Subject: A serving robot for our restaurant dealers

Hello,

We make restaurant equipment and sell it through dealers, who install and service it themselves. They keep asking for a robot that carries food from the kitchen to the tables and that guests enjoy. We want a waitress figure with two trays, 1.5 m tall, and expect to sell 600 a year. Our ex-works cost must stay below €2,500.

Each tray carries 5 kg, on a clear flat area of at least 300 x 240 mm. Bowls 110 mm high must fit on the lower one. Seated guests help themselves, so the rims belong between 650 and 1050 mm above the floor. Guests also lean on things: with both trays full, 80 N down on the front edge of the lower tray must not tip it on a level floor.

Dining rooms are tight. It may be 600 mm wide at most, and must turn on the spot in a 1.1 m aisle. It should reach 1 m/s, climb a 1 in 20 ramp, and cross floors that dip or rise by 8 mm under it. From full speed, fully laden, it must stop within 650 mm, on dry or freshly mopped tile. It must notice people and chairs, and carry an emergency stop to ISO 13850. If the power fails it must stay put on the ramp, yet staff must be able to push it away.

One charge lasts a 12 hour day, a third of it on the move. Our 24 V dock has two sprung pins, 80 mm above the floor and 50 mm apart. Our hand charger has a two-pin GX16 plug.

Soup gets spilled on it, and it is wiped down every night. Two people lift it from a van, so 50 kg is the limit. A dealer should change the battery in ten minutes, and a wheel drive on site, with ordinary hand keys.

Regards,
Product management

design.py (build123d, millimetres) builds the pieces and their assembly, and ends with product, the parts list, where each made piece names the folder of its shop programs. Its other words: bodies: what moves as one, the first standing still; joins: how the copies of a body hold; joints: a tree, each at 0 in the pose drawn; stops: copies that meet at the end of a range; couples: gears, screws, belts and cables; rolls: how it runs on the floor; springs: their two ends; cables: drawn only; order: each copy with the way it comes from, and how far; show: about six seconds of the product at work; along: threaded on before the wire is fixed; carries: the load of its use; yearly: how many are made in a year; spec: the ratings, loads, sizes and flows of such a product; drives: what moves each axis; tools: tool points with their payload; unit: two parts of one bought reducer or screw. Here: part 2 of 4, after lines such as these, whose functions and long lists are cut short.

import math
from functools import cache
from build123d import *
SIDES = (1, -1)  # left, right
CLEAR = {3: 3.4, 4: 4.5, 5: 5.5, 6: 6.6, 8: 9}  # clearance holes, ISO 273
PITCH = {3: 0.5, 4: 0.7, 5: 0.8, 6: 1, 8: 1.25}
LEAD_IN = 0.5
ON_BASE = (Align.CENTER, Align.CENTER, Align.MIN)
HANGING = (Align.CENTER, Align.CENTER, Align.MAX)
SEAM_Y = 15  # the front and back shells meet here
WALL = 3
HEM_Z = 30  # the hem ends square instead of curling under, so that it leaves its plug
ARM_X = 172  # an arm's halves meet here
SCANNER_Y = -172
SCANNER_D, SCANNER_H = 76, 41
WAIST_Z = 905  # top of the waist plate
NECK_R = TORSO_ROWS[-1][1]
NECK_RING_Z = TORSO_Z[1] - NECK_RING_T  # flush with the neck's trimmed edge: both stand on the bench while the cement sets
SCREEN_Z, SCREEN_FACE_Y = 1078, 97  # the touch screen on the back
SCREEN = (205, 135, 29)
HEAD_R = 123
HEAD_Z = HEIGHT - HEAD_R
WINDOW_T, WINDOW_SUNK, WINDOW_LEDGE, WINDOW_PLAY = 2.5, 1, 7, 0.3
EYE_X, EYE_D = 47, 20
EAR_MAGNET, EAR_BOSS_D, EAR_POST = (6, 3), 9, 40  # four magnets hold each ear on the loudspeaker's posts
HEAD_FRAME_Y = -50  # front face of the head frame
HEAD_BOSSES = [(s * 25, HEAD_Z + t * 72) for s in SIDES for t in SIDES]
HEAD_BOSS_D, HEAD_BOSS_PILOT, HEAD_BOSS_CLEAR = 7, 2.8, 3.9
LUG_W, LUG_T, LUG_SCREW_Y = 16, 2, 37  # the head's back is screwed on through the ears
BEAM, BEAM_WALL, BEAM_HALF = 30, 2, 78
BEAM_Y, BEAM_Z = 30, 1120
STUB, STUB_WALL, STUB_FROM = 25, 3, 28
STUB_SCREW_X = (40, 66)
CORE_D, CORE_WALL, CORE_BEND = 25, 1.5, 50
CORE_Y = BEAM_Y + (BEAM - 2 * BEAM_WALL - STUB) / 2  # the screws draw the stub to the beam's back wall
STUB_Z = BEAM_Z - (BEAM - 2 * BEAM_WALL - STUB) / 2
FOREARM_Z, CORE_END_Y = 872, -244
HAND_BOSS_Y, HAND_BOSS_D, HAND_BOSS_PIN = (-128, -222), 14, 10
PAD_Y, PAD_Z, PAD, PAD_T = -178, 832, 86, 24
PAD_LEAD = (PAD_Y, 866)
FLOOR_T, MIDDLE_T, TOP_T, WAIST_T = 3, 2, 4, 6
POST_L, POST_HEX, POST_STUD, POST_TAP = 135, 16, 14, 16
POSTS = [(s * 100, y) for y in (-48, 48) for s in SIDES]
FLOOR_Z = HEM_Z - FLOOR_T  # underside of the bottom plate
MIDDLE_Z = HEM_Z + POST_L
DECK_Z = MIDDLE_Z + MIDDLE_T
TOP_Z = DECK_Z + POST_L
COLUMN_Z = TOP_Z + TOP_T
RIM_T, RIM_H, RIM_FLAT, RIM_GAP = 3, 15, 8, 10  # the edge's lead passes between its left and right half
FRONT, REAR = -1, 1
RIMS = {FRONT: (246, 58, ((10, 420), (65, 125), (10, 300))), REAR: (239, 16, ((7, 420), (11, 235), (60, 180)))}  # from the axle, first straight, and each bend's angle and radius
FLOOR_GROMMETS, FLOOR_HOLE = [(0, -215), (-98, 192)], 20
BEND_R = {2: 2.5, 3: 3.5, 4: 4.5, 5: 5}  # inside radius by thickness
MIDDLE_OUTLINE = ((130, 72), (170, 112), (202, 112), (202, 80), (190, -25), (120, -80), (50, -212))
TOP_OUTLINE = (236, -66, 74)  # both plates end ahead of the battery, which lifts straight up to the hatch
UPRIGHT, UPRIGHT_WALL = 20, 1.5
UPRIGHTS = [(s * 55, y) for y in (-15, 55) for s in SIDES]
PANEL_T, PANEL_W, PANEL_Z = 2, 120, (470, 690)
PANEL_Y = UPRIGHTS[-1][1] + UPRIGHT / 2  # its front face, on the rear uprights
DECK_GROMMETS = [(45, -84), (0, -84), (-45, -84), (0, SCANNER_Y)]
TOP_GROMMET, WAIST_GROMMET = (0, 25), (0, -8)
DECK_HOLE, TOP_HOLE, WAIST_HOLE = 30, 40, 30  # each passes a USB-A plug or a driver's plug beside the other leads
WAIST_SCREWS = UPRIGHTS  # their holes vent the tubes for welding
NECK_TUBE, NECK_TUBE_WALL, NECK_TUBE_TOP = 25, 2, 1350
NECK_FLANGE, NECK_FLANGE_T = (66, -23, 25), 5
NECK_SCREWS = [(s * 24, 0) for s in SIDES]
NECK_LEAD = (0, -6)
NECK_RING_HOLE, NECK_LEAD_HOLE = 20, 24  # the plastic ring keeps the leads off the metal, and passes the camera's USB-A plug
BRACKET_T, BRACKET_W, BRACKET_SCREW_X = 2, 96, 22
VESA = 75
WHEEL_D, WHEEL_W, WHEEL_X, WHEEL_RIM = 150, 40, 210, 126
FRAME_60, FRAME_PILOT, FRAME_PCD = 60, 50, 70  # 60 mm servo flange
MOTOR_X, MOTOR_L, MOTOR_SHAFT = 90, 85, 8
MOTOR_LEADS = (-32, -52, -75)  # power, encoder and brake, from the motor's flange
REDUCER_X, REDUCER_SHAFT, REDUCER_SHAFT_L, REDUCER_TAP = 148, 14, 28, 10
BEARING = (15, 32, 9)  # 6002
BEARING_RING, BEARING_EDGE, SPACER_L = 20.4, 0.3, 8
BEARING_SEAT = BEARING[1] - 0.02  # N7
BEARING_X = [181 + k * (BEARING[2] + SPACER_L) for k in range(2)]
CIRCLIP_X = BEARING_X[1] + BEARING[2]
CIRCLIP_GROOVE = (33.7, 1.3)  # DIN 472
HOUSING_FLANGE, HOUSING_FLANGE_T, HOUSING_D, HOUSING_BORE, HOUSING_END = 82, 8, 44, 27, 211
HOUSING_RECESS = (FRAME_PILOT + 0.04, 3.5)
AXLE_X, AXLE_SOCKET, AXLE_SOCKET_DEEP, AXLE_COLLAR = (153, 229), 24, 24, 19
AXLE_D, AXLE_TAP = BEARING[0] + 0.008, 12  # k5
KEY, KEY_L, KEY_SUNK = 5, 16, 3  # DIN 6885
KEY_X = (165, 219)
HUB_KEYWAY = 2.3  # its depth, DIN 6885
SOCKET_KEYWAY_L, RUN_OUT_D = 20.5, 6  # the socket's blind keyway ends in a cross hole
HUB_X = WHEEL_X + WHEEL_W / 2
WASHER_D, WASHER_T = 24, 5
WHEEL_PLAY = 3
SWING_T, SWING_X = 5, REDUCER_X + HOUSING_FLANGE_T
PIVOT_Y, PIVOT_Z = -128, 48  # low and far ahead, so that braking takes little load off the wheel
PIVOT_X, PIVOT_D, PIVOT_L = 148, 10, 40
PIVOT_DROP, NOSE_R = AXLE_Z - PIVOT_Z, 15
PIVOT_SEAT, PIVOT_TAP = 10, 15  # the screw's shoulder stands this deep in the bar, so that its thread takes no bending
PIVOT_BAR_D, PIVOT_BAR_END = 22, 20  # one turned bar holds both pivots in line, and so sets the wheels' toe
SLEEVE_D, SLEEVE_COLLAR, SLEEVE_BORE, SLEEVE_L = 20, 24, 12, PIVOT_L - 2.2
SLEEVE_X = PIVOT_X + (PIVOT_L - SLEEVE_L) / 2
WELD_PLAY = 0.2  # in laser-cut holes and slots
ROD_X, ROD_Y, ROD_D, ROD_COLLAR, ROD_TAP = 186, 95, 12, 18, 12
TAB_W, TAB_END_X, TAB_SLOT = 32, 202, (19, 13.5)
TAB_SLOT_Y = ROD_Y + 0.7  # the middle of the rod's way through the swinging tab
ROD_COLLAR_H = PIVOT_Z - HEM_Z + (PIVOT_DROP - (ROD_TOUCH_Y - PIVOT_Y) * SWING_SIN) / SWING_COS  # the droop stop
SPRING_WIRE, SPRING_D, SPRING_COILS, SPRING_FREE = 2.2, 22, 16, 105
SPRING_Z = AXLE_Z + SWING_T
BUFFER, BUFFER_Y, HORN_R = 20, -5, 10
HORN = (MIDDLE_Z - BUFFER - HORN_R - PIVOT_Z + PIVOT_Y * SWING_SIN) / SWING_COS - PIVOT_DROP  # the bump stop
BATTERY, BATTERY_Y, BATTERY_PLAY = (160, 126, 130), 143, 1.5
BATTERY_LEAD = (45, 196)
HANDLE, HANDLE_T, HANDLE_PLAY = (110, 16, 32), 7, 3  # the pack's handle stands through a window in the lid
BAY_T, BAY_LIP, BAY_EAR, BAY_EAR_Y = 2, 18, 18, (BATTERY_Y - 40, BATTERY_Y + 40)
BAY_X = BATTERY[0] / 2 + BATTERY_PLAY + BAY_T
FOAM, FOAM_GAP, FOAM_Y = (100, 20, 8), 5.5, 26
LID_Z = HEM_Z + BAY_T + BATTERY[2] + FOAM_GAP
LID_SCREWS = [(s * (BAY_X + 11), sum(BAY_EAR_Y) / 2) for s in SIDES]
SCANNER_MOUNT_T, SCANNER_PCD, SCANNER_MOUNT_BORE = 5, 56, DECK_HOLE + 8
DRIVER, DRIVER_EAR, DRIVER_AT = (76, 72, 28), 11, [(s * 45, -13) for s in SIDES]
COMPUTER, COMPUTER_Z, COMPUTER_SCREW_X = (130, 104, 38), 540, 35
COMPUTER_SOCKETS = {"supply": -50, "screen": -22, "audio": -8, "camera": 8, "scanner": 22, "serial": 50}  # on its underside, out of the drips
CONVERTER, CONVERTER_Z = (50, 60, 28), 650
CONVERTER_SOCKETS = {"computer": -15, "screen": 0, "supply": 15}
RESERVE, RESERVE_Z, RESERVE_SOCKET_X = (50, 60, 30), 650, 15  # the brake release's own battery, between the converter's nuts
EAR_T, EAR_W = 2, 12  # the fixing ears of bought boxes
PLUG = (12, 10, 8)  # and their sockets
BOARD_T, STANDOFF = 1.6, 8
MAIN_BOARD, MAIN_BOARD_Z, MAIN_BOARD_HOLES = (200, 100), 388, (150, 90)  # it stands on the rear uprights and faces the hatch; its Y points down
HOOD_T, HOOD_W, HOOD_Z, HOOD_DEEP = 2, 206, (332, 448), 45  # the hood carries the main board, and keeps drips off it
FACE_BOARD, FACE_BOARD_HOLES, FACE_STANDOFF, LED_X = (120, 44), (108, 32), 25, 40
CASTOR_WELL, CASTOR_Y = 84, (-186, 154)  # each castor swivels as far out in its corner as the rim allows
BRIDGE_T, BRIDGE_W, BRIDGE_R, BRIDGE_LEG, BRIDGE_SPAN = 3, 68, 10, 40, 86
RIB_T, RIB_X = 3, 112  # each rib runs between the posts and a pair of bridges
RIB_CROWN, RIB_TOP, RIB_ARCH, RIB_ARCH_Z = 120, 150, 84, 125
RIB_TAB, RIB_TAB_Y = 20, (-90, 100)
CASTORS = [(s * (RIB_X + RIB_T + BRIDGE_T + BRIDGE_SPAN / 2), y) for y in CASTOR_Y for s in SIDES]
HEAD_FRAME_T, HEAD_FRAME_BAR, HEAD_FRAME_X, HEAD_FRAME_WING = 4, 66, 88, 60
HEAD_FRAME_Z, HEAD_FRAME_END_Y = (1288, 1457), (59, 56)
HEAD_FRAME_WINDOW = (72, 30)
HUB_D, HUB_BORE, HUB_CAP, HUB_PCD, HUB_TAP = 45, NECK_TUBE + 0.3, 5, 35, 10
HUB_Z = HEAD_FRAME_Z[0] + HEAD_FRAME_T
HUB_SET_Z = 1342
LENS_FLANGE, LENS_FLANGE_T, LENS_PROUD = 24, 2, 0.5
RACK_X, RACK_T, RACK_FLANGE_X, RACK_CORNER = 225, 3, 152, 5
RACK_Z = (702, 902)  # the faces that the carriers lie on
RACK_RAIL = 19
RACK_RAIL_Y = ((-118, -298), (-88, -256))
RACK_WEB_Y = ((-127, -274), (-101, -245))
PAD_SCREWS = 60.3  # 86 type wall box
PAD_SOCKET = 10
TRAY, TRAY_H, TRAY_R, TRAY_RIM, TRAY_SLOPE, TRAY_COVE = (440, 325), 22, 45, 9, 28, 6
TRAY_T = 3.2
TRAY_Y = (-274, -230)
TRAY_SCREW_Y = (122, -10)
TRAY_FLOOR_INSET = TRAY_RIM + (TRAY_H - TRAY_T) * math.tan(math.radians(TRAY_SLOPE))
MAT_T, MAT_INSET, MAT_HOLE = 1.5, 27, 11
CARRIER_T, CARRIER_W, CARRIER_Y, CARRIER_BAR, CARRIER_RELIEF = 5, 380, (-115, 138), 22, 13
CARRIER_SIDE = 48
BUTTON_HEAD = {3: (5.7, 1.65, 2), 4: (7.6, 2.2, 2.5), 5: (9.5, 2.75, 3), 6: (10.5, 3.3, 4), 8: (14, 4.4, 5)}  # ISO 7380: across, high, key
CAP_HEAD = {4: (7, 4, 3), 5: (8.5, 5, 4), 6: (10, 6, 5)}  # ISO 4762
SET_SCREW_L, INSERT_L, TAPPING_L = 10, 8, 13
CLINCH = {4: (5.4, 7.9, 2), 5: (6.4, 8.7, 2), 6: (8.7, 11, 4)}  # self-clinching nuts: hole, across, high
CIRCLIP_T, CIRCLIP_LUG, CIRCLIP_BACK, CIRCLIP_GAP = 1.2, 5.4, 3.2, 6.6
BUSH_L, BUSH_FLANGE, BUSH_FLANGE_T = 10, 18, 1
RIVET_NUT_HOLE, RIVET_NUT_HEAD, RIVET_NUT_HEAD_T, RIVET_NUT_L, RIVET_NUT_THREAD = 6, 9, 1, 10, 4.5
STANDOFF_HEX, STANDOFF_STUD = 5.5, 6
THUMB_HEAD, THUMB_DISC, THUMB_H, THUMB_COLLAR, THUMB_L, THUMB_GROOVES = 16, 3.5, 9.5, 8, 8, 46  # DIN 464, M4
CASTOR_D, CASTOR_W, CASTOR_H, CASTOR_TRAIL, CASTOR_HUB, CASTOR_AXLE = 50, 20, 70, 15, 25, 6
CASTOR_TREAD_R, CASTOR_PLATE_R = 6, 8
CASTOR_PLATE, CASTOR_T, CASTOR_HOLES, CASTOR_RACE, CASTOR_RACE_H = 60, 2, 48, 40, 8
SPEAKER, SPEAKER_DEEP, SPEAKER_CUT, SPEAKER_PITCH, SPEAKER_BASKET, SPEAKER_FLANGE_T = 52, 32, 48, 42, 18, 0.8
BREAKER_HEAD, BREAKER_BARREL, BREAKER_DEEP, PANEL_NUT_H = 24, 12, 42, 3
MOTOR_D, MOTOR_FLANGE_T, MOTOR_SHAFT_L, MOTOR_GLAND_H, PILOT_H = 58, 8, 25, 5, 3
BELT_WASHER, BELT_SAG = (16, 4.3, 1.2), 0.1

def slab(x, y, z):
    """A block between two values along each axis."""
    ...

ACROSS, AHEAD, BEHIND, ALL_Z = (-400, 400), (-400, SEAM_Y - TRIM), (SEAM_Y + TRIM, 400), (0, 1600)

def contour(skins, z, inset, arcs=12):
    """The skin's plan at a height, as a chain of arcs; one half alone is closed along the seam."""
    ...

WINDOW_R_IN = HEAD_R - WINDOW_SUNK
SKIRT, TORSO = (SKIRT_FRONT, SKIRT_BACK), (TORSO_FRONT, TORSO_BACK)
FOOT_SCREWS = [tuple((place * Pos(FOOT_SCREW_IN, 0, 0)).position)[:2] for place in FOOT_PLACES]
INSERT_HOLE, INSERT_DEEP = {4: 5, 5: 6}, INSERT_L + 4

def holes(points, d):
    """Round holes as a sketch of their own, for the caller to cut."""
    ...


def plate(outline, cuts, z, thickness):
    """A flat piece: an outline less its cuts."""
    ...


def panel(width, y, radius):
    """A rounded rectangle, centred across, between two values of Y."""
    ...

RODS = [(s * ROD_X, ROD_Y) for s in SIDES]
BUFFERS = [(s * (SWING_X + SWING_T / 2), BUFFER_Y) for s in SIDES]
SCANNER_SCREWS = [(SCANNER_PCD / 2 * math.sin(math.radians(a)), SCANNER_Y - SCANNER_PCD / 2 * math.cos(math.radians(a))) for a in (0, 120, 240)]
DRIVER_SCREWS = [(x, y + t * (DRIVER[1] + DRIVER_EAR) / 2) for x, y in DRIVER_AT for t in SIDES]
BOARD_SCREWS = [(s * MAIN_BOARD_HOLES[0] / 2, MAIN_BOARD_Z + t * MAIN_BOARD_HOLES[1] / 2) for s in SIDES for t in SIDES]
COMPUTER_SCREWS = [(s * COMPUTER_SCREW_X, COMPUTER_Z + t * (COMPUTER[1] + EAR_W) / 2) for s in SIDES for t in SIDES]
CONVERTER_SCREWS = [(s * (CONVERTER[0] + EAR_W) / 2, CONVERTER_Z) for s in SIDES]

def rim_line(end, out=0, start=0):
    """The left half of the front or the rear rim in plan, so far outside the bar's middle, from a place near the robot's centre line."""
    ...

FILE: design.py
def rim(end):
    """About its middle height; turned over, it is the right half."""
    path = rim_line(end, start=RIM_GAP / 2)
    with BuildPart() as bar:
        with BuildSketch(Plane(path @ 0, BACK, LEFT)):
            Rectangle(RIM_T, RIM_H)
        sweep(path=path)
    return bar.part


def make_front_rim():
    return rim(FRONT)


def make_rear_rim():
    return rim(REAR)


def make_bottom_plate():
    front, rear = (rim_line(end, RIM_T / 2) for end in RIMS)
    with BuildSketch() as outline:  # flush with the rims
        with BuildLine():
            add([front, rear])
            Line(front @ 0, rear @ 0)
            Line(front @ 1, rear @ 1)
        make_face()
        mirror(about=Plane.YZ)
    with BuildSketch() as wells:  # open to the edge, so that each drive slides in and out sideways
        with Locations((WHEEL_X - WHEEL_W / 2 - WHEEL_PLAY, 0)):
            Rectangle(WHEEL_D, WHEEL_D, align=(Align.MIN, Align.CENTER))
        with Locations((REDUCER_X - WHEEL_PLAY, 0)):
            Rectangle(WHEEL_X - REDUCER_X, HOUSING_FLANGE - 8, align=(Align.MIN, Align.CENTER))
        fillet(wells.vertices(), 5)
        with Locations(*[(RIB_X + RIB_T / 2, y) for y in RIB_TAB_Y]):
            Rectangle(RIB_T + WELD_PLAY, RIB_TAB + WELD_PLAY)
        mirror(about=Plane.YZ)
    cuts = [wells.sketch, holes(CASTORS, CASTOR_WELL), holes(POSTS, CLEAR[8]), holes(RODS, CLEAR[6]), holes(FOOT_SCREWS, CLEAR[5]), holes(FLOOR_GROMMETS, FLOOR_HOLE)]
    return plate(outline.sketch, cuts, FLOOR_Z, FLOOR_T)


def make_floor_rib():
    """Lying flat; its X is the robot's Y, and its Y the height. It carries the castors' load in to the posts, and arches over the motor."""
    (front, rear), half, shoulder = CASTOR_Y, BRIDGE_LEG / 2, CASTOR_H + BRIDGE_T
    with BuildSketch() as outline:
        Polygon((front - half, HEM_Z), (rear + half, HEM_Z), (rear + half, shoulder), (rear - half, shoulder), (RIB_CROWN / 2, RIB_TOP), (-RIB_CROWN / 2, RIB_TOP),
                (front + half, shoulder), (front - half, shoulder), align=None)
        fillet([v for v in outline.vertices() if v.Y > HEM_Z + 1], 6)
        with Locations(*[(y, HEM_Z) for y in RIB_TAB_Y]):
            Rectangle(RIB_TAB, 2 * (FLOOR_T - LEAD_IN))
    return plate(outline.sketch, [panel(RIB_ARCH, (0, RIB_ARCH_Z), 12), holes([(PIVOT_Y, PIVOT_Z)], PIVOT_BAR_END + WELD_PLAY)], 0, RIB_T)


def make_middle_plate():
    with BuildSketch() as outline:
        Polygon(*[(-x, y) for x, y in MIDDLE_OUTLINE], *MIDDLE_OUTLINE[::-1], align=None)
        fillet(outline.vertices(), 6)
    cuts = [holes(POSTS, CLEAR[8]), holes(RODS + BUFFERS, CLEAR[6]), holes(DECK_GROMMETS, DECK_HOLE), holes(DRIVER_SCREWS, CLINCH[4][0]), holes(SCANNER_SCREWS, CLEAR[3])]
    return plate(outline.sketch, cuts, MIDDLE_Z, MIDDLE_T)


def make_top_plate():
    return plate(panel(TOP_OUTLINE[0], TOP_OUTLINE[1:], 16), [holes(POSTS, CLEAR[8]), holes([TOP_GROMMET], TOP_HOLE), holes(UPRIGHTS, 6.5)], TOP_Z, TOP_T)


def make_scanner_mount():
    return plate(holes([(0, SCANNER_Y)], SCANNER_D), [holes(SCANNER_SCREWS, CLEAR[3]), holes([(0, SCANNER_Y)], SCANNER_MOUNT_BORE)], DECK_Z, SCANNER_MOUNT_T)


def bent(plane, corners, thickness, span):
    """Sheet that is bent along a line of corners on a plane, between two offsets from that plane."""
    with BuildPart(mode=Mode.PRIVATE) as strip:
        with BuildSketch(plane.offset(span[0])):
            with BuildLine():
                FilletPolyline(*corners, radius=BEND_R[thickness] + thickness / 2)
            trace(line_width=thickness)
        extrude(amount=span[1] - span[0], dir=plane.z_dir)
    return strip.part


def make_board_hood():
    y, top = PANEL_Y + HOOD_T / 2, HOOD_Z[1] - HOOD_T / 2
    with BuildPart() as hood:
        add(bent(Plane.YZ, [(y, HOOD_Z[0]), (y, top), (PANEL_Y + HOOD_DEEP, top)], HOOD_T, (-HOOD_W / 2, HOOD_W / 2)))
        fillet(hood.edges().filter_by(Axis.Y).group_by(Axis.Z)[0] + hood.edges().filter_by(Axis.Z).group_by(Axis.Y)[-1], 5)
        with Locations(*[facing((x, y, z), BACK) for x, z in BOARD_SCREWS]):
            Hole(3 / 2, HOOD_T)  # tapped
    return hood.part


def make_castor_bridge():
    x, z = (BRIDGE_SPAN + BRIDGE_T) / 2, CASTOR_H - HEM_Z + BRIDGE_T / 2
    with BuildPart() as bridge:
        add(bent(Plane.XZ, [(-x, 0), (-x, z), (x, z), (x, 0)], BRIDGE_T, (-BRIDGE_LEG / 2, BRIDGE_LEG / 2)))
        with BuildSketch(Plane.XY.offset(z)):
            RectangleRounded(BRIDGE_W, BRIDGE_W, BRIDGE_R)
        extrude(amount=BRIDGE_T / 2, both=True)
        with GridLocations(CASTOR_HOLES, CASTOR_HOLES, 2, 2):
            Hole(CLINCH[6][0] / 2)
    return bridge.part


def make_battery_bay():
    x, y, floor, top = BAY_X - BAY_T / 2, BATTERY[1] / 2 + BATTERY_PLAY + BAY_T / 2, BAY_T / 2, LID_Z - HEM_Z - BAY_T / 2
    wall_y, lip_x = BATTERY[1] / 2 - 6, BATTERY[0] / 2 - 6
    ears = [BATTERY_Y - v for v in BAY_EAR_Y[::-1]]
    with BuildPart() as bay:
        add(bent(Plane.XZ, [(-x, top - 8), (-x, floor), (x, floor), (x, top - 8)], BAY_T, (-wall_y, wall_y)))
        add(bent(Plane.YZ, [(-y, BAY_LIP), (-y, floor), (y, floor), (y, BAY_LIP)], BAY_T, (-lip_x, lip_x)))
        for s in SIDES:
            add(bent(Plane.XZ, [(s * x, top - 10), (s * x, top), (s * (BAY_X + BAY_EAR), top)], BAY_T, ears))
        with Locations(*[(px, py - BATTERY_Y, top) for px, py in LID_SCREWS]):
            Hole(CLINCH[4][0] / 2, 5)
    return bay.part


def make_battery_lid():
    window = panel(HANDLE[0] + 2 * HANDLE_PLAY, [BATTERY_Y + s * (HANDLE[1] / 2 + HANDLE_PLAY) for s in SIDES], 4)
    return plate(panel(2 * (BAY_X + BAY_EAR), BAY_EAR_Y, 4), [holes(LID_SCREWS, CLEAR[4]), window], LID_Z, BAY_T)


def turned(outline):
    """A piece of revolution about Z, from (diameter, z) corners."""
    with BuildPart(mode=Mode.PRIVATE) as piece:
        with BuildSketch(Plane.XZ):
            Polygon(*[(d / 2, z) for d, z in outline], align=None)
        revolve(axis=Axis.Z)
    return piece.part


def tap_drill(size):
    return round(size - PITCH[size] + 0.001, 1)


def tap_depth(size, thread):
    """How deep the drill's full diameter goes under a blind thread."""
    return thread + 3 * PITCH[size]


def blind_thread(size, thread, place):
    """A tapped hole with the drill's point, down from a place's origin."""
    core, deep = tap_drill(size), tap_depth(size, thread)
    return place * turned([(0, 0), (size, 0), (size, -thread), (core, -thread), (core, -deep), (0, -deep - 0.3 * core)])


def facing(point, way):
    """A place whose Z points that way."""
    return Location(Plane(point, z_dir=way))


UP, DOWN, FORWARD, BACK, LEFT, RIGHT = (0, 0, 1), (0, 0, -1), (0, -1, 0), (0, 1, 0), (1, 0, 0), (-1, 0, 0)
STUD_RELIEF = (6.4, 2)


def make_post():
    neck, relief = STUD_RELIEF
    top = POST_L + POST_STUD
    with BuildPart() as post:
        with BuildSketch():
            RegularPolygon(POST_HEX / 2, 6, major_radius=False)
        extrude(amount=POST_L)
        add(turned([(0, POST_L), (neck, POST_L), (neck, POST_L + relief), (8, POST_L + relief), (8, top - 1), (6, top), (0, top)]))
        add(blind_thread(8, POST_TAP, facing((0, 0, 0), DOWN)), mode=Mode.SUBTRACT)
    return post.part


def make_spring_rod():
    with BuildPart() as rod:
        add(turned([(0, 0), (ROD_COLLAR - 2 * LEAD_IN, 0), (ROD_COLLAR, LEAD_IN), (ROD_COLLAR, ROD_COLLAR_H), (ROD_D, ROD_COLLAR_H), (ROD_D, POST_L - 1), (ROD_D - 2, POST_L), (0, POST_L)]))
        add([blind_thread(6, ROD_TAP, place) for place in (facing((0, 0, 0), DOWN), Pos(0, 0, POST_L))], mode=Mode.SUBTRACT)
    return rod.part


def make_spring():
    with BuildPart() as spring:
        Cylinder(SPRING_D / 2, MIDDLE_Z - SPRING_Z, align=ON_BASE)
        Hole(SPRING_D / 2 - SPRING_WIRE)
    return spring.part


def make_pivot_bar():
    """About its middle: the ribs stand against its shoulders, and each end has the H7 seat and the thread of a shoulder screw."""
    seat, c = PIVOT_X - PIVOT_SEAT, LEAD_IN
    with BuildPart() as bar:
        add(turned([(0, 0), (PIVOT_BAR_D, 0), (PIVOT_BAR_D, RIB_X), (PIVOT_BAR_END, RIB_X), (PIVOT_BAR_END, PIVOT_X - c), (PIVOT_BAR_END - 2 * c, PIVOT_X),
                    (PIVOT_D + 2 * c, PIVOT_X), (PIVOT_D, PIVOT_X - c), (PIVOT_D, seat), (0, seat)]))
        add(blind_thread(8, PIVOT_TAP, Pos(0, 0, seat)), mode=Mode.SUBTRACT)
        mirror(about=Plane.XY)
    return bar.part


# ---- Wheel drive

FLANGE_HOLES = [(s * FRAME_PCD / 8 ** 0.5, t * FRAME_PCD / 8 ** 0.5) for s in SIDES for t in SIDES]
TAB_Y = (ROD_Y - TAB_W / 2, ROD_Y + TAB_W / 2)


def swing_arm(side):
    """A trailing arm about the wheel's axis: the pivot's low eye, the arch that passes over a foot block, the horn that meets the buffer, and the tail that is bent out under the spring."""
    root, belly = -BEND_R[SWING_T] - SWING_T, HOUSING_FLANGE / 2 + 1
    nose, chin, under = PIVOT_Y - NOSE_R, -PIVOT_DROP - NOSE_R, root - 12
    with BuildPart() as arm:
        with BuildSketch(Plane.YZ) as web:
            Polygon((nose, chin + 2 * NOSE_R), (nose, chin), (PIVOT_Y + NOSE_R, chin), (PIVOT_Y + NOSE_R + 6, under), (-belly - 20, under), (8 - belly, 8 - belly), (belly - 12, 8 - belly),
                    (belly + 6, under), (TAB_Y[1], under), (TAB_Y[1], root), (TAB_Y[0] - 2 * SWING_T, root), (belly - 4, belly - 8), (HORN_R, belly - 2), (HORN_R, HORN),
                    (-HORN_R, HORN), (-HORN_R, belly - 2), (-belly + 8, belly - 6), (PIVOT_Y + NOSE_R, NOSE_R), align=None)
            fillet([v for v in web.vertices() if abs(v.Y - HORN) > 0.1 and abs(v.Y - root) + abs(v.X - TAB_Y[1]) > 0.1], 8)
            with Locations((0, HORN)):
                Circle(HORN_R)
            add([holes([(0, 0)], HOUSING_D + 0.5), holes([(PIVOT_Y, -PIVOT_DROP)], SLEEVE_D + WELD_PLAY), holes(FLANGE_HOLES, CLEAR[5])], mode=Mode.SUBTRACT)
        extrude(amount=SWING_T, dir=LEFT)
        add(bent(Plane.XZ, [(SWING_T / 2, root - 1), (SWING_T / 2, SWING_T / 2), (TAB_END_X - SWING_X, SWING_T / 2)], SWING_T, (-TAB_Y[1], -TAB_Y[0])))
        with BuildSketch():
            with Locations((ROD_X - SWING_X, TAB_SLOT_Y)):
                SlotOverall(*TAB_SLOT, rotation=90)
        extrude(amount=SWING_T, mode=Mode.SUBTRACT)
        if side < 0:
            mirror(about=Plane.YZ, mode=Mode.REPLACE)
    return arm.part


def make_left_swing_arm():
    return swing_arm(1)


def make_right_swing_arm():
    return swing_arm(-1)


def sleeve(outside, bore_d, length, edge):
    return turned([(bore_d + 2 * edge, 0), (outside - 2 * edge, 0), (outside, edge), (outside, length - edge), (outside - 2 * edge, length), (bore_d + 2 * edge, length), (bore_d, length - edge), (bore_d, edge)])


INNER_SPACER, OUTER_SPACER, SPACER_EDGE = (19, BEARING[0] + 0.2), (BEARING[1] - 0.2, 28), 0.3


def make_pivot_sleeve(bore_d=SLEEVE_BORE):
    """From its inner end; the collar stands on the swing arm, and holds the sleeve square while it is welded."""
    collar, c = SWING_X - SLEEVE_X, LEAD_IN
    return turned([(bore_d + 2 * c, 0), (SLEEVE_COLLAR - 2 * c, 0), (SLEEVE_COLLAR, c), (SLEEVE_COLLAR, collar), (SLEEVE_D, collar), (SLEEVE_D, SLEEVE_L - c),
                   (SLEEVE_D - 2 * c, SLEEVE_L), (bore_d + 2 * c, SLEEVE_L), (bore_d, SLEEVE_L - c), (bore_d, c)])


def make_inner_spacer():
    return sleeve(*INNER_SPACER, SPACER_L, SPACER_EDGE)


def make_outer_spacer():
    return sleeve(*OUTER_SPACER, SPACER_L, SPACER_EDGE)


def make_bearing_housing():
    """From the reducer's face outward: pilot recess, flange, and one seat for both bearings."""
    seat, groove, end = BEARING_X[0] - REDUCER_X, CIRCLIP_X - REDUCER_X, HOUSING_END - REDUCER_X
    (recess, deep), (groove_d, groove_w), c = HOUSING_RECESS, CIRCLIP_GROOVE, LEAD_IN
    with BuildPart() as housing:
        add(turned([(recess + 2 * c, 0), (HOUSING_FLANGE - 2 * c, 0), (HOUSING_FLANGE, c), (HOUSING_FLANGE, HOUSING_FLANGE_T - c), (HOUSING_FLANGE - 2 * c, HOUSING_FLANGE_T),
                    (HOUSING_D, HOUSING_FLANGE_T), (HOUSING_D, end - c), (HOUSING_D - 2 * c, end), (BEARING_SEAT + 2 * c, end), (BEARING_SEAT, end - c),
                    (BEARING_SEAT, groove + groove_w), (groove_d, groove + groove_w), (groove_d, groove), (BEARING_SEAT, groove), (BEARING_SEAT, seat),
                    (HOUSING_BORE, seat), (HOUSING_BORE, deep), (recess, deep), (recess, c)]))
        with Locations(*FLANGE_HOLES):
            Hole(CLEAR[5] / 2)
    return housing.part


SOCKET_BORE = REDUCER_SHAFT + 0.02  # H7


def make_axle():
    """From its inner end: the socket for the reducer's shaft, the collar, and the journal for bearings and wheel."""
    collar, end, c = BEARING_X[0] - AXLE_X[0], AXLE_X[1] - AXLE_X[0], LEAD_IN
    with BuildPart() as axle:
        add(turned([(0, AXLE_SOCKET_DEEP), (SOCKET_BORE, AXLE_SOCKET_DEEP), (SOCKET_BORE, c), (SOCKET_BORE + 2 * c, 0), (AXLE_SOCKET - 2 * c, 0), (AXLE_SOCKET, c), (AXLE_SOCKET, collar - 1),
                    (AXLE_COLLAR, collar - 1), (AXLE_COLLAR, collar), (AXLE_D, collar), (AXLE_D, end - c), (AXLE_D - 2 * c, end), (0, end)]))
        add(blind_thread(6, AXLE_TAP, Pos(0, 0, end)), mode=Mode.SUBTRACT)
        with BuildSketch(Plane.XZ.offset(KEY_SUNK - BEARING[0] / 2)):  # the wheel's keyway
            with Locations((0, KEY_X[1] - AXLE_X[0])):
                SlotOverall(KEY_L, KEY, rotation=90)
        extrude(amount=-KEY, mode=Mode.SUBTRACT)
        with BuildSketch():  # the reducer's keyway; the wall over it keeps the key in the shaft
            Rectangle(KEY, REDUCER_SHAFT / 2 + HUB_KEYWAY, align=(Align.CENTER, Align.MIN))
        extrude(amount=SOCKET_KEYWAY_L, mode=Mode.SUBTRACT)
        with Locations(facing((0, AXLE_SOCKET / 2, SOCKET_KEYWAY_L), BACK)):
            Hole(RUN_OUT_D / 2, AXLE_SOCKET / 2)
    return axle.part


def make_wheel_washer():
    return plate(holes([(0, 0)], WASHER_D), [holes([(0, 0)], CLEAR[6])], 0, WASHER_T)


# ---- Column and arm cores

def square_tube(size, wall, length):
    with BuildPart(mode=Mode.PRIVATE) as tube:
        with BuildSketch():
            RectangleRounded(size, size, wall + 1)
            RectangleRounded(size - 2 * wall, size - 2 * wall, 1, mode=Mode.SUBTRACT)
        extrude(amount=length)
    return tube.part


UPRIGHT_L = WAIST_Z - WAIST_T - COLUMN_Z
SPINE_L = BEAM_Z - BEAM / 2 - WAIST_Z
BEAM_TOP = BEAM_Z + BEAM / 2
STUB_L = ARM_X + CORE_D / 2 + 1.5 - STUB_FROM
CORE_TOP = STUB_Z - STUB / 2
BOSS_Z = (FOREARM_Z - CORE_D / 2, FOREARM_Z + CORE_D / 2, RACK_Z[1] - RACK_T)
BOSS_TAP = 10


def make_upright():
    return square_tube(UPRIGHT, UPRIGHT_WALL, UPRIGHT_L)


def make_spine():
    return square_tube(BEAM, BEAM_WALL, SPINE_L)


def make_shoulder_beam():
    """Along Z from its right end; its X is the robot's back and its Y is up."""
    with BuildPart() as beam:
        add(square_tube(BEAM, BEAM_WALL, 2 * BEAM_HALF))
        with Locations(*[facing((BEAM / 2, STUB_Z - BEAM_Z, BEAM_HALF + s * x), LEFT) for s in SIDES for x in STUB_SCREW_X]):
            Hole(CLEAR[6] / 2)
        with Locations(*[facing((0, BEAM / 2, BEAM_HALF + s * BRACKET_SCREW_X), BACK) for s in SIDES]):
            Hole(4 / 2, 2 * BEAM_WALL)  # tapped
    return beam.part


def make_arm_stub():
    with BuildPart() as stub:
        add(square_tube(STUB, STUB_WALL, STUB_L))
        with Locations(*[facing((STUB / 2, 0, x - STUB_FROM), LEFT) for x in STUB_SCREW_X]):
            Hole(6 / 2)  # tapped through both walls
    return stub.part


def make_neck_tube():
    with BuildPart() as tube:
        Cylinder(NECK_TUBE / 2, NECK_TUBE_TOP - BEAM_TOP, align=ON_BASE)
        Hole(NECK_TUBE / 2 - NECK_TUBE_WALL)
    return tube.part


def make_arm_core():
    with BuildPart() as core:
        with BuildLine(Plane.YZ):
            FilletPolyline((CORE_Y, CORE_TOP), (CORE_Y, FOREARM_Z), (CORE_END_Y, FOREARM_Z), radius=CORE_BEND)
        with BuildSketch(Plane((0, CORE_Y, CORE_TOP))):
            Circle(CORE_D / 2)
            Circle(CORE_D / 2 - CORE_WALL, mode=Mode.SUBTRACT)
        sweep()
        with Locations(*[(0, y, FOREARM_Z) for y in HAND_BOSS_Y]):
            Hole(HAND_BOSS_PIN / 2 + 0.1, CORE_D)
    return core.part


def make_hand_boss():
    shoulder, top, c = BOSS_Z[1] - BOSS_Z[0], BOSS_Z[2] - BOSS_Z[0], LEAD_IN
    with BuildPart() as boss:
        add(turned([(0, 0), (HAND_BOSS_PIN - 2 * c, 0), (HAND_BOSS_PIN, c), (HAND_BOSS_PIN, shoulder), (HAND_BOSS_D, shoulder), (HAND_BOSS_D, top - c), (HAND_BOSS_D - 2 * c, top), (0, top)]))
        add(blind_thread(6, BOSS_TAP, Pos(0, 0, top)), mode=Mode.SUBTRACT)
    return boss.part


def make_waist_plate():
    outline = contour(SKIRT, WAIST_Z, WALL + 1.5, 4)
    return plate(outline, [holes([WAIST_GROMMET], WAIST_HOLE), holes(WAIST_SCREWS, 5), holes([(0, BEAM_Y)], 6.5)], WAIST_Z - WAIST_T, WAIST_T)


def make_neck_flange():
    cuts = [holes([(0, BEAM_Y)], NECK_TUBE + 0.4), holes([NECK_LEAD], NECK_LEAD_HOLE), holes(NECK_SCREWS, 4)]
    with BuildSketch() as outline:
        add(panel(NECK_FLANGE[0], NECK_FLANGE[1:], 3))
        add(holes([(0, SEAM_Y)], 2 * (NECK_R - WALL - 4)), mode=Mode.INTERSECT)
    return plate(outline.sketch, cuts, NECK_RING_Z - NECK_FLANGE_T, NECK_FLANGE_T)


def make_equipment_panel():
    """Lying flat; its Y is the robot's height."""
    return plate(panel(PANEL_W, PANEL_Z, 4), [holes(COMPUTER_SCREWS + CONVERTER_SCREWS, CLINCH[4][0])], 0, PANEL_T)


SCREEN_BACK_Y = SCREEN_FACE_Y - SCREEN[2]
BRACKET_SCREWS = [(s * BRACKET_SCREW_X, BEAM_Y) for s in SIDES]
VESA_HOLES = [(s * VESA / 2, SCREEN_Z + t * VESA / 2) for s in SIDES for t in SIDES]


def make_screen_bracket():
    y, z = SCREEN_BACK_Y - BRACKET_T / 2, BEAM_TOP + BRACKET_T / 2
    with BuildPart() as bracket:
        add(bent(Plane.YZ, [(y, SCREEN_Z - VESA / 2 - 10), (y, z), (BEAM_Y - 9, z)], BRACKET_T, (-BRACKET_W / 2, BRACKET_W / 2)))
        with BuildSketch(Plane.XY.offset(z)):  # the fork round the neck tube's weld
            with Locations((0, BEAM_Y - 20)):
                SlotCenterToCenter(40, NECK_TUBE + 7, rotation=90)
            add(holes(BRACKET_SCREWS, CLEAR[4]))
        extrude(amount=BRACKET_T, both=True, mode=Mode.SUBTRACT)
        with Locations(*[facing((x, y, h), BACK) for x, h in VESA_HOLES]):  # VESA 75
            Hole(CLEAR[4] / 2, BRACKET_T)
    return bracket.part


# ---- Inside the head

FACE_SCREWS = [(s * FACE_BOARD_HOLES[0] / 2, HEAD_Z + t * FACE_BOARD_HOLES[1] / 2) for s in SIDES for t in SIDES]
HUB_SCREWS = [(s * HUB_PCD / 8 ** 0.5, t * HUB_PCD / 8 ** 0.5) for s in SIDES for t in SIDES]
SPEAKER_SCREWS = [(SEAM_Y + s * SPEAKER_PITCH / 2, HEAD_Z + t * SPEAKER_PITCH / 2) for s in SIDES for t in SIDES]
HUB_L = NECK_TUBE_TOP + HUB_CAP - HUB_Z

def make_head_frame():
    t = HEAD_FRAME_T
    x, y, floor = HEAD_FRAME_X - t / 2, HEAD_FRAME_Y + t / 2, HEAD_FRAME_Z[0] + t / 2
    wing_end, floor_end = HEAD_FRAME_END_Y
    with BuildPart() as frame:
        add(bent(Plane.XY, [(-x, wing_end), (-x, y), (x, y), (x, wing_end)], t, (HEAD_Z - HEAD_FRAME_WING / 2, HEAD_Z + HEAD_FRAME_WING / 2)))
        add(bent(Plane.YZ, [(y, HEAD_FRAME_Z[1]), (y, floor), (floor_end, floor)], t, (-HEAD_FRAME_BAR / 2, HEAD_FRAME_BAR / 2)))
        with BuildSketch(Plane.XZ.offset(-y)):
            add(panel(HEAD_FRAME_WINDOW[0], (HEAD_Z - HEAD_FRAME_WINDOW[1] / 2, HEAD_Z + HEAD_FRAME_WINDOW[1] / 2), 5))
            add([holes(FACE_SCREWS, 3), holes(HEAD_BOSSES, HEAD_BOSS_CLEAR)])
        extrude(amount=t, both=True, mode=Mode.SUBTRACT)
        with BuildSketch(Plane.YZ):
            add([holes([(SEAM_Y, HEAD_Z)], SPEAKER_CUT), holes([*SPEAKER_SCREWS, (SEAM_Y + LUG_SCREW_Y, HEAD_Z)], 3)])
        extrude(amount=HEAD_R, both=True, mode=Mode.SUBTRACT)
        with BuildSketch(Plane.XY.offset(floor)):
            add([holes([(0, BEAM_Y)], NECK_TUBE + 1), holes([(px, BEAM_Y + py) for px, py in HUB_SCREWS], CLEAR[4]), holes([NECK_LEAD], NECK_LEAD_HOLE)])
        extrude(amount=t, both=True, mode=Mode.SUBTRACT)
    return frame.part


HUB_VENT = 16


def make_head_hub():
    c, seat = LEAD_IN, HUB_L - HUB_CAP
    with BuildPart() as hub:
        add(turned([(HUB_BORE + 2 * c, 0), (HUB_D - 2 * c, 0), (HUB_D, c), (HUB_D, HUB_L), (HUB_VENT, HUB_L), (HUB_VENT, seat), (HUB_BORE, seat), (HUB_BORE, c)]))
        add([blind_thread(4, HUB_TAP, facing((x, y, 0), DOWN)) for x, y in HUB_SCREWS], mode=Mode.SUBTRACT)
        with Locations(facing((0, 0, HUB_SET_Z - HUB_Z), LEFT)):
            Hole(6 / 2)
    return hub.part


LENS_D, LENS_SEAT = EYE_D - 0.1, WINDOW_R_IN - math.sqrt(WINDOW_R_IN ** 2 - (LENS_FLANGE / 2) ** 2)
LENS_L = LENS_SEAT + WINDOW_T + LENS_PROUD


def make_eye_lens():
    return turned([(0, -LENS_FLANGE_T), (LENS_FLANGE, -LENS_FLANGE_T), (LENS_FLANGE, 0), (LENS_D, 0), (LENS_D, LENS_L - LEAD_IN), (LENS_D - 2 * LEAD_IN, LENS_L), (0, LENS_L)])


def bare_board(size, pitch):
    with BuildPart() as board:
        with BuildSketch():
            RectangleRounded(*size, 3)
            with GridLocations(*pitch, 2, 2):
                Circle(3.2 / 2, mode=Mode.SUBTRACT)
        extrude(amount=BOARD_T)
    return board.part


def make_main_board():
    return bare_board(MAIN_BOARD, MAIN_BOARD_HOLES)


def make_face_board():
    return bare_board(FACE_BOARD, FACE_BOARD_HOLES)


# ---- Tray rack

TRAY_SCREWS = [(s * ARM_X, y) for s in SIDES for y in TRAY_SCREW_Y]
PAD_HOLES = [(PAD_Y + t * PAD_SCREWS / 2, PAD_Z) for t in SIDES]


def rack_side(side):
    """A leaning web between two rails, each with a flange turned in under a tray."""
    x, low, high = RACK_X - RACK_T / 2, RACK_Z[0] - RACK_T + RACK_RAIL, RACK_Z[1] - RACK_RAIL
    with BuildPart() as plate_:
        for z, edge, (back, front) in zip(RACK_Z, (low, high), RACK_RAIL_Y):
            add(bent(Plane.XZ, [(x, edge), (x, z - RACK_T / 2), (RACK_FLANGE_X, z - RACK_T / 2)], RACK_T, (-back, -front)))
        tips = [e for e in plate_.edges().filter_by(GeomType.LINE) if abs(e.length - RACK_T) < 0.01]
        fillet([e for e in tips if min(abs(e.center().Z - low), abs(e.center().Z - high), abs(e.center().X - RACK_FLANGE_X)) < 0.01], RACK_CORNER)
        with BuildSketch(Plane.YZ.offset(RACK_X - RACK_T)):
            Polygon((RACK_WEB_Y[0][1], low), (RACK_WEB_Y[0][0], low), (RACK_WEB_Y[1][0], high), (RACK_WEB_Y[1][1], high), align=None)
            add([holes(PAD_HOLES, CLEAR[4]), holes([PAD_LEAD], PAD_SOCKET + 0.5)], mode=Mode.SUBTRACT)
        extrude(amount=RACK_T, dir=LEFT)
        with Locations(*[(ARM_X, centre + y, z) for z, centre in zip(RACK_Z, TRAY_Y) for y in TRAY_SCREW_Y]):
            Hole(CLINCH[5][0] / 2, 2 * RACK_T)
        with Locations(*[(ARM_X, y, RACK_Z[1]) for y in HAND_BOSS_Y]):
            Hole(CLEAR[6] / 2, 2 * RACK_T)
        if side < 0:
            mirror(about=Plane.YZ, mode=Mode.REPLACE)
    return plate_.part


def make_left_rack_side():
    return rack_side(1)


def make_right_rack_side():
    return rack_side(-1)


def make_tray_carrier():
    inside, middle = CARRIER_W - 2 * CARRIER_SIDE, sum(CARRIER_Y) / 2
    cuts = [panel(inside, (CARRIER_Y[0] + CARRIER_BAR, middle - CARRIER_BAR / 2), 12), panel(inside, (middle + CARRIER_BAR / 2, CARRIER_Y[1] - CARRIER_BAR), 12),
            holes(TRAY_SCREWS, CLEAR[5]), holes([(s * ARM_X, y - TRAY_Y[1]) for s in SIDES for y in HAND_BOSS_Y], CARRIER_RELIEF)]
    return plate(panel(CARRIER_W, CARRIER_Y, 12), cuts, 0, CARRIER_T)


def tray_form(inset, margin):
    """All that lies above the tray's underside, or above its top face, out to a margin round the rim."""
    shrink = TRAY_FLOOR_INSET + inset * math.tan(math.radians(45 - TRAY_SLOPE / 2))
    rim = TRAY_H - TRAY_T + inset
    with BuildPart() as body:
        for z, more in ((inset, 0), (rim, TRAY_FLOOR_INSET - TRAY_RIM)):
            with BuildSketch(Plane.XY.offset(z)):
                RectangleRounded(TRAY[0] - 2 * (shrink - more), TRAY[1] - 2 * (shrink - more), TRAY_R - shrink + more)
        loft(ruled=True)
        with Locations((0, 0, rim)):
            Box(TRAY[0] + 2 * margin, TRAY[1] + 2 * margin, 10, align=ON_BASE)
        fillet(body.faces().sort_by(Axis.Z)[0].edges(), TRAY_COVE + TRAY_T - inset)
        fillet(body.faces().filter_by(Plane.XY).sort_by(Axis.Z)[1].inner_wires().edges(), 2 + inset)
    return body.part


def make_tray():
    with BuildPart() as tray:
        with BuildSketch():
            RectangleRounded(*TRAY, TRAY_R)
            add(holes(TRAY_SCREWS, CLEAR[5]), mode=Mode.SUBTRACT)
        extrude(amount=TRAY_H + 5)
        add(tray_form(0, 10), mode=Mode.INTERSECT)
        add(tray_form(TRAY_T, 20), mode=Mode.SUBTRACT)
    return tray.part


MAT, MAT_R = tuple(size - 2 * MAT_INSET for size in TRAY), TRAY_R - MAT_INSET


def make_tray_mat():
    return plate(panel(MAT[0], (-MAT[1] / 2, MAT[1] / 2), MAT_R), [holes(TRAY_SCREWS, MAT_HOLE)], 0, MAT_T)


# ---- Standard parts

def hexagon(across, z, height):
    with BuildPart(mode=Mode.PRIVATE) as prism:
        with BuildSketch(Plane.XY.offset(z)):
            RegularPolygon(across / 2, 6, major_radius=False)
        extrude(amount=height)
    return prism.part


def rod(d, low, high, place=Location()):
    return place * Solid.make_cylinder(d / 2, high - low, Plane.XY.offset(low))


def shank(size, length):
    tip = 0.12 * size
    return [(size, 0), (size, tip - length), (size - 2 * tip, -length), (0, -length)]


@cache
def make_button_screw(size, length):
    across, high, key = BUTTON_HEAD[size]
    with BuildPart() as screw:
        with BuildSketch(Plane.XZ):
            with BuildLine():
                Polyline((across / 2, 0.15 * high), (across / 2, 0), *[(d / 2, z) for d, z in shank(size, length)], (0, high), (0.62 * key, high))
                RadiusArc((0.62 * key, high), (across / 2, 0.15 * high), 0.6 * across)
            make_face()
        revolve(axis=Axis.Z)
        add(hexagon(key, 0.4 * high, high), mode=Mode.SUBTRACT)
    return screw.part


@cache
def make_cap_screw(size, length):
    across, high, key = CAP_HEAD[size]
    with BuildPart() as screw:
        add(turned([(0, high), (0.9 * across, high), (across, 0.9 * high), (across, 0), *shank(size, length)]))
        add(hexagon(key, high / 2, high), mode=Mode.SUBTRACT)
    return screw.part


def make_thumb_screw():
    with BuildPart() as screw:
        with Locations((0, 0, THUMB_H)):
            Cylinder(THUMB_HEAD / 2, THUMB_DISC, align=HANGING)
        chamfer(screw.edges(), 0.4)
        with Locations((0, 0, THUMB_H - THUMB_DISC / 2)), PolarLocations(THUMB_HEAD / 2, THUMB_GROOVES):
            Box(0.6, 0.6, THUMB_DISC, rotation=(0, 0, 45), mode=Mode.SUBTRACT)
        add(turned([(0, THUMB_H - 1), (THUMB_COLLAR, THUMB_H - 1), (THUMB_COLLAR, 0), *shank(4, THUMB_L)]))
    return screw.part


def make_dock_nut():
    with BuildPart() as nut:
        add(hexagon(7, 0, 3.2))
        Hole(4 / 2)
    return nut.part


def make_set_screw():
    with BuildPart() as screw:
        add(turned([(0, 0), *shank(6, SET_SCREW_L)]))
        add(hexagon(3, -4, 4), mode=Mode.SUBTRACT)
    return screw.part


def make_tapping_screw():
    with BuildPart() as screw:
        add(turned([(0, 2.9), (4.5, 2.9), (6.6, 1.7), (6.6, 0), (3.5, 0), (3.5, 2.8 - TAPPING_L), (0.7, -TAPPING_L), (0, -TAPPING_L)]))
        with Locations(*[Pos(0, 0, 2.9) * Rot(0, 0, a) for a in (0, 90)]):
            Box(3.6, 0.8, 3, mode=Mode.SUBTRACT)
    return screw.part


def make_pivot_screw():
    head, shoulder = PIVOT_L + PIVOT_SEAT, PIVOT_D - 0.025  # f9
    with BuildPart() as screw:
        add(turned([(0, head + 7), (15, head + 7), (16, head + 6.5), (16, head), (shoulder, head), (shoulder, 0), (6.25, 0), (6.25, -2.8), (8, -2.8), *shank(8, 13)[1:]]))
        add(hexagon(5, head + 3, 5), mode=Mode.SUBTRACT)
    return screw.part


def make_lock_nut():
    with BuildPart() as nut:
        add([hexagon(13, 0, 6.8), turned([(0, 6.8), (12.2, 6.8), (10.4, 9.2), (0, 9.2)])])
        Hole(8 / 2)
    return nut.part


def ring(outside, bore_d, low, high):
    return turned([(bore_d, low), (outside, low), (outside, high), (bore_d, high)])


def make_insert(size):
    return ring(INSERT_HOLE[size], size, -INSERT_L, 0)


def make_belt_washer():
    across, bore_d, thick = BELT_WASHER
    return ring(across, bore_d, 0, thick)


def make_magnet():
    return rod(EAR_MAGNET[0], 0, EAR_MAGNET[1])


def make_clinch_nut(size):
    hole_d, across, high = CLINCH[size]
    return turned([(size, high), (across, high), (across, 0), (hole_d, 0), (hole_d, -0.9), (size, -0.9)])


def make_inner_ring():
    return sleeve(BEARING_RING, BEARING[0], BEARING[2], BEARING_EDGE)


def make_outer_ring():
    return sleeve(BEARING[1], BEARING_RING + 0.2, BEARING[2], BEARING_EDGE)


def make_circlip():
    outer = CIRCLIP_GROOVE[0] / 2
    with BuildPart() as clip:
        with BuildSketch():
            Circle(outer)
            with Locations((0, -0.2 * CIRCLIP_BACK)):
                Circle(outer - 0.8 * CIRCLIP_BACK, mode=Mode.SUBTRACT)
            with PolarLocations(outer - CIRCLIP_LUG / 2 - 0.1, 2, -115, 100):
                Circle(CIRCLIP_LUG / 2 - 0.1)
                Circle(CIRCLIP_T, mode=Mode.SUBTRACT)
            Rectangle(CIRCLIP_GAP, 2 * outer, align=(Align.CENTER, Align.MAX), mode=Mode.SUBTRACT)
        extrude(amount=CIRCLIP_T)
    return clip.part


def make_key():
    with BuildPart() as key:
        with BuildSketch():
            SlotOverall(KEY_L, KEY)
        extrude(amount=KEY)
    return key.part


def make_pivot_bush():
    end, bore_d = BUSH_FLANGE_T - BUSH_L, PIVOT_D + 0.05
    return turned([(bore_d, BUSH_FLANGE_T), (BUSH_FLANGE, BUSH_FLANGE_T), (BUSH_FLANGE, 0), (SLEEVE_BORE, 0), (SLEEVE_BORE, end + 0.8), (SLEEVE_BORE - 0.9, end), (bore_d, end)])


def make_rivet_nut():
    neck = RIVET_NUT_THREAD - RIVET_NUT_L
    return turned([(4.7, RIVET_NUT_HEAD_T), (RIVET_NUT_HEAD, RIVET_NUT_HEAD_T), (RIVET_NUT_HEAD, 0), (RIVET_NUT_HOLE, 0), (RIVET_NUT_HOLE, -RIVET_NUT_L), (4, -RIVET_NUT_L), (4, neck), (4.7, neck)])


def make_standoff(length):
    with BuildPart() as standoff:
        add([hexagon(STANDOFF_HEX, 0, length), rod(3, -STANDOFF_STUD, 0)])
        add(rod(3, length - STANDOFF_STUD, length), mode=Mode.SUBTRACT)
    return standoff.part


def make_grommet(hole_d, sheet):
    lip, bore_d, rim = 2, hole_d - 5, hole_d + 5
    return turned([(bore_d, lip), (rim - 2, lip), (rim, 0), (hole_d, 0), (hole_d, -sheet), (rim, -sheet), (rim - 2, -sheet - lip), (bore_d, -sheet - lip)])


def make_floor_grommet():
    lip, bore_d, rim = 2, FLOOR_HOLE - 5, FLOOR_HOLE + 5
    with BuildPart() as grommet:
        with Locations((0, 0, lip / 2), (0, 0, -FLOOR_T - lip / 2)):
            Cylinder(rim / 2, lip)
        fillet(grommet.edges().filter_by(GeomType.CIRCLE), 0.4 * lip)
        Cylinder(FLOOR_HOLE / 2, FLOOR_T, align=HANGING)
        Hole(bore_d / 2)
        fillet([wire.edge() for face in grommet.faces().filter_by(Plane.XY) for wire in face.inner_wires() if wire.edge().radius < FLOOR_HOLE / 2 - 1], 0.2 * lip)
    return grommet.part


def make_buffer():
    with BuildPart() as buffer:
        Cylinder(BUFFER / 2, BUFFER, align=HANGING)
        Hole(6 / 2, 7)
    return buffer.part


def make_panel_nut(thread, across, height=PANEL_NUT_H):
    with BuildPart() as nut:
        add(hexagon(across, -height, height))
        Hole(thread / 2)
    return nut.part


# ---- Castor: the plate's top is at zero, and the wheel trails toward -X

CASTOR_CROWN = -CASTOR_T - CASTOR_RACE_H
CASTOR_WHEEL = Location((-CASTOR_TRAIL, 0, CASTOR_D / 2 - CASTOR_H), (90, 0, 0))
KING_PIN = 8


def make_castor_plate():
    under = CASTOR_CROWN - CASTOR_T - 0.2
    with BuildPart() as top:
        with BuildSketch():
            RectangleRounded(CASTOR_PLATE, CASTOR_PLATE, CASTOR_PLATE_R)
            with GridLocations(CASTOR_HOLES, CASTOR_HOLES, 2, 2):
                Circle(6.2 / 2, mode=Mode.SUBTRACT)
        extrude(amount=-CASTOR_T)
        add(turned([(0, -CASTOR_T), (29, -CASTOR_T), (37, -5.9), (KING_PIN, -5.9), (KING_PIN, under), (12, under), (7, under - 2), (0, under - 2)]))
    return top.part


def make_castor_fork():
    with BuildPart() as fork:
        with BuildSketch(Plane.XZ):
            with Locations((-CASTOR_TRAIL, CASTOR_WHEEL.position.Z)):
                Circle(1.3 * CASTOR_AXLE)
            with Locations((0, CASTOR_CROWN - CASTOR_RACE_H / 2)):
                Rectangle(CASTOR_RACE, CASTOR_RACE_H)
            make_hull()
        extrude(amount=CASTOR_HUB / 2 + CASTOR_T, both=True)
        with Locations((0, 0, CASTOR_CROWN - CASTOR_T)):
            Box(2 * CASTOR_D, CASTOR_HUB, CASTOR_H, align=HANGING, mode=Mode.SUBTRACT)
        with Locations((0, 0, CASTOR_CROWN)):
            Cone(CASTOR_RACE / 2, 0.46 * CASTOR_RACE, CASTOR_RACE_H / 2, align=ON_BASE)
            Hole(KING_PIN / 2 + 0.1, CASTOR_RACE_H)
        with Locations(CASTOR_WHEEL):
            Cylinder(CASTOR_AXLE / 2, CASTOR_HUB + 2 * CASTOR_T + 1.3 * CASTOR_AXLE)
    return fork.part


def make_castor_wheel():
    with BuildPart() as wheel:
        with Locations(CASTOR_WHEEL):
            Cylinder(CASTOR_D / 2, CASTOR_W)
        fillet(wheel.edges().filter_by(GeomType.CIRCLE), CASTOR_TREAD_R)
        with Locations(CASTOR_WHEEL):
            Cylinder(CASTOR_AXLE + 1.5, CASTOR_HUB - 0.4)
            Hole(CASTOR_AXLE / 2 + 0.1)
    return wheel.part


# ---- Motor, reducer and wheel, along the axle from the robot's middle; Y is up

CORE_BORE, SUN_X = 20, (MOTOR_X + 5, MOTOR_X + 30)
MOTOR_END = MOTOR_X - MOTOR_L


def servo_flange(low, high):
    with BuildPart(mode=Mode.PRIVATE) as flange:
        with BuildSketch(Plane.XY.offset(low)):
            RectangleRounded(FRAME_60, FRAME_60, 4)
        extrude(amount=high - low)
    return flange.part


def flatted_shaft(low, high):
    with BuildPart(mode=Mode.PRIVATE) as shaft:
        add(rod(MOTOR_SHAFT, low, high))
        add(slab(ACROSS, (MOTOR_SHAFT / 2 - 1, MOTOR_SHAFT), (SUN_X[0], high)), mode=Mode.SUBTRACT)
    return shaft.part


def make_motor_case():
    with BuildPart() as case:
        add([rod(MOTOR_D, MOTOR_END, MOTOR_X), servo_flange(MOTOR_X - MOTOR_FLANGE_T, MOTOR_X), rod(FRAME_PILOT, MOTOR_X, MOTOR_X + PILOT_H)])
        chamfer(case.faces().sort_by(Axis.Z)[0].edges(), 2)
        add([rod(11, 0, MOTOR_D / 2 + MOTOR_GLAND_H, facing((0, 0, MOTOR_X + x), BACK)) for x in MOTOR_LEADS])
        add([rod(CORE_BORE, MOTOR_END + 15, MOTOR_X - 5), rod(MOTOR_SHAFT + 0.1, MOTOR_END + 8, SUN_X[0])], mode=Mode.SUBTRACT)
        with Locations(*FLANGE_HOLES):
            Hole(CLEAR[5] / 2)
    return case.part


def make_motor_rotor():
    with BuildPart() as rotor:
        add([flatted_shaft(MOTOR_END + 9, MOTOR_X + MOTOR_SHAFT_L), rod(CORE_BORE - 0.4, MOTOR_END + 15.1, MOTOR_X - 5.1)])
    return rotor.part


REDUCER_TAPS = [((x, y, face), (x, y, face + way * REDUCER_TAP)) for face, way in ((REDUCER_X, -1), (MOTOR_X, 1)) for x, y in FLANGE_HOLES]


def make_reducer_case():
    flange = REDUCER_TAP + 3
    with BuildPart() as case:
        add([rod(MOTOR_D, MOTOR_X, REDUCER_X), servo_flange(MOTOR_X, MOTOR_X + flange), servo_flange(REDUCER_X - flange, REDUCER_X), rod(FRAME_PILOT, REDUCER_X, REDUCER_X + PILOT_H)])
        add([rod(HOUSING_RECESS[0], MOTOR_X, MOTOR_X + HOUSING_RECESS[1]), rod(CORE_BORE, SUN_X[0] - 0.1, REDUCER_X - 5), rod(REDUCER_SHAFT + 0.1, MOTOR_X, REDUCER_X + PILOT_H)], mode=Mode.SUBTRACT)
        add([rod(5, min(a[2], b[2]), max(a[2], b[2]), Pos(a[:2])) for a, b in REDUCER_TAPS], mode=Mode.SUBTRACT)
    return case.part


def make_reducer_sun():
    with BuildPart() as sun:
        add(rod(CORE_BORE - 0.1, *SUN_X))
        add(flatted_shaft(SUN_X[0], MOTOR_X + MOTOR_SHAFT_L + 1), mode=Mode.SUBTRACT)
    return sun.part


def key_place(d, x):
    return Location(Plane((0, d / 2 - KEY_SUNK, x), UP, BACK))


def make_reducer_output():
    with BuildPart() as output:
        add([rod(CORE_BORE - 0.1, SUN_X[1] + 0.1, REDUCER_X - 5.1), rod(REDUCER_SHAFT, SUN_X[1] + 0.1, REDUCER_X + REDUCER_SHAFT_L)])
        chamfer(output.faces().sort_by(Axis.Z)[-1].edges(), LEAD_IN)
        add(key_place(REDUCER_SHAFT, KEY_X[0]) * make_key())  # it comes with its key
    return output.part


def make_wheel_centre():
    inside, web, bore_d = WHEEL_X - WHEEL_W / 2, HOUSING_END + 2, BEARING[0] + 0.03
    with BuildPart() as centre:
        add(turned([(bore_d, CIRCLIP_X), (20, CIRCLIP_X), (20, web), (36, web), (42, web + 6), (WHEEL_RIM - 10, web + 6), (WHEEL_RIM - 8, inside), (WHEEL_RIM, inside),
                    (WHEEL_RIM, HUB_X), (WHEEL_RIM - 8, HUB_X), (WHEEL_RIM - 10, HUB_X - 6), (42, HUB_X - 6), (36, HUB_X), (bore_d, HUB_X)]))
        add(slab((-KEY / 2, KEY / 2), (0, BEARING[0] / 2 + HUB_KEYWAY), ALL_Z), mode=Mode.SUBTRACT)  # DIN 6885
        with PolarLocations(39, 6):
            Hole(12)
    return centre.part


def make_wheel_tyre():
    with BuildPart() as tyre:
        add(ring(WHEEL_D, WHEEL_RIM, WHEEL_X - WHEEL_W / 2, HUB_X))
        fillet(tyre.edges().filter_by(GeomType.CIRCLE).group_by(SortBy.RADIUS)[-1], 5)
    return tyre.part


# ---- Electrics: each stands on its mounting face

def sockets(places):
    """Keyed sockets that stand out along each place's Z."""
    wide, deep, high = PLUG
    return [place * slab((-wide / 2, wide / 2), (-deep / 2, deep / 2), (0, high)) for place in places]


def case_with_ears(size, screws, plugs):
    """A box with a fixing ear under each screw, and its sockets."""
    with BuildPart() as case:
        Box(*size, align=ON_BASE)
        fillet(case.edges().filter_by(Axis.Z), 3)
        with BuildSketch():
            with Locations(*screws):
                Rectangle(EAR_W + 1, EAR_W + 1)
                Circle(CLEAR[4] / 2, mode=Mode.SUBTRACT)
        extrude(amount=EAR_T)
        add(sockets(plugs))
    return case.part


def underside(size, across):
    """Places along the lower edge of a box that hangs on the equipment panel."""
    return [Location(Plane((x, -size[1] / 2, size[2] / 2), LEFT, FORWARD)) for x in across]


DRIVER_PLUGS = {"motor": (0, -12), "encoder": (0, -27), "supply": (0, 27), "bus in": (0, 1), "bus out": (0, 14)}


def make_driver():
    return case_with_ears(DRIVER, [(0, t * (DRIVER[1] + DRIVER_EAR) / 2) for t in SIDES], [Pos(x, y, DRIVER[2]) for x, y in DRIVER_PLUGS.values()])


def make_computer():
    return case_with_ears(COMPUTER, [(x, z - COMPUTER_Z) for x, z in COMPUTER_SCREWS], underside(COMPUTER, [-x for x in COMPUTER_SOCKETS.values()]))


def make_converter():
    return case_with_ears(CONVERTER, [(x, z - CONVERTER_Z) for x, z in CONVERTER_SCREWS], underside(CONVERTER, CONVERTER_SOCKETS.values()))


def make_battery():
    with BuildPart() as pack:
        Box(*BATTERY, align=ON_BASE)
        fillet(pack.edges(), 4)
        add(sockets([Pos(BATTERY_LEAD[0], BATTERY_LEAD[1] - BATTERY_Y, BATTERY[2])]))
        with BuildSketch(Plane.XZ):
            with Locations((0, BATTERY[2])):
                RectangleRounded(HANDLE[0], 2 * HANDLE[2], 2 * HANDLE_T)
                RectangleRounded(HANDLE[0] - 2 * HANDLE_T, 2 * (HANDLE[2] - HANDLE_T), HANDLE_T, mode=Mode.SUBTRACT)
        extrude(amount=HANDLE[1] / 2, both=True)
    return pack.part


def make_reserve_battery():
    with BuildPart() as pack:
        Box(*RESERVE, align=ON_BASE)
        fillet(pack.edges().filter_by(Axis.Z), 3)
        add(sockets([Pos(-RESERVE_SOCKET_X, 0, RESERVE[2])]))
    return pack.part


def make_foam_pad():
    with BuildPart() as pad:
        Box(*FOAM, align=HANGING)
    return pad.part
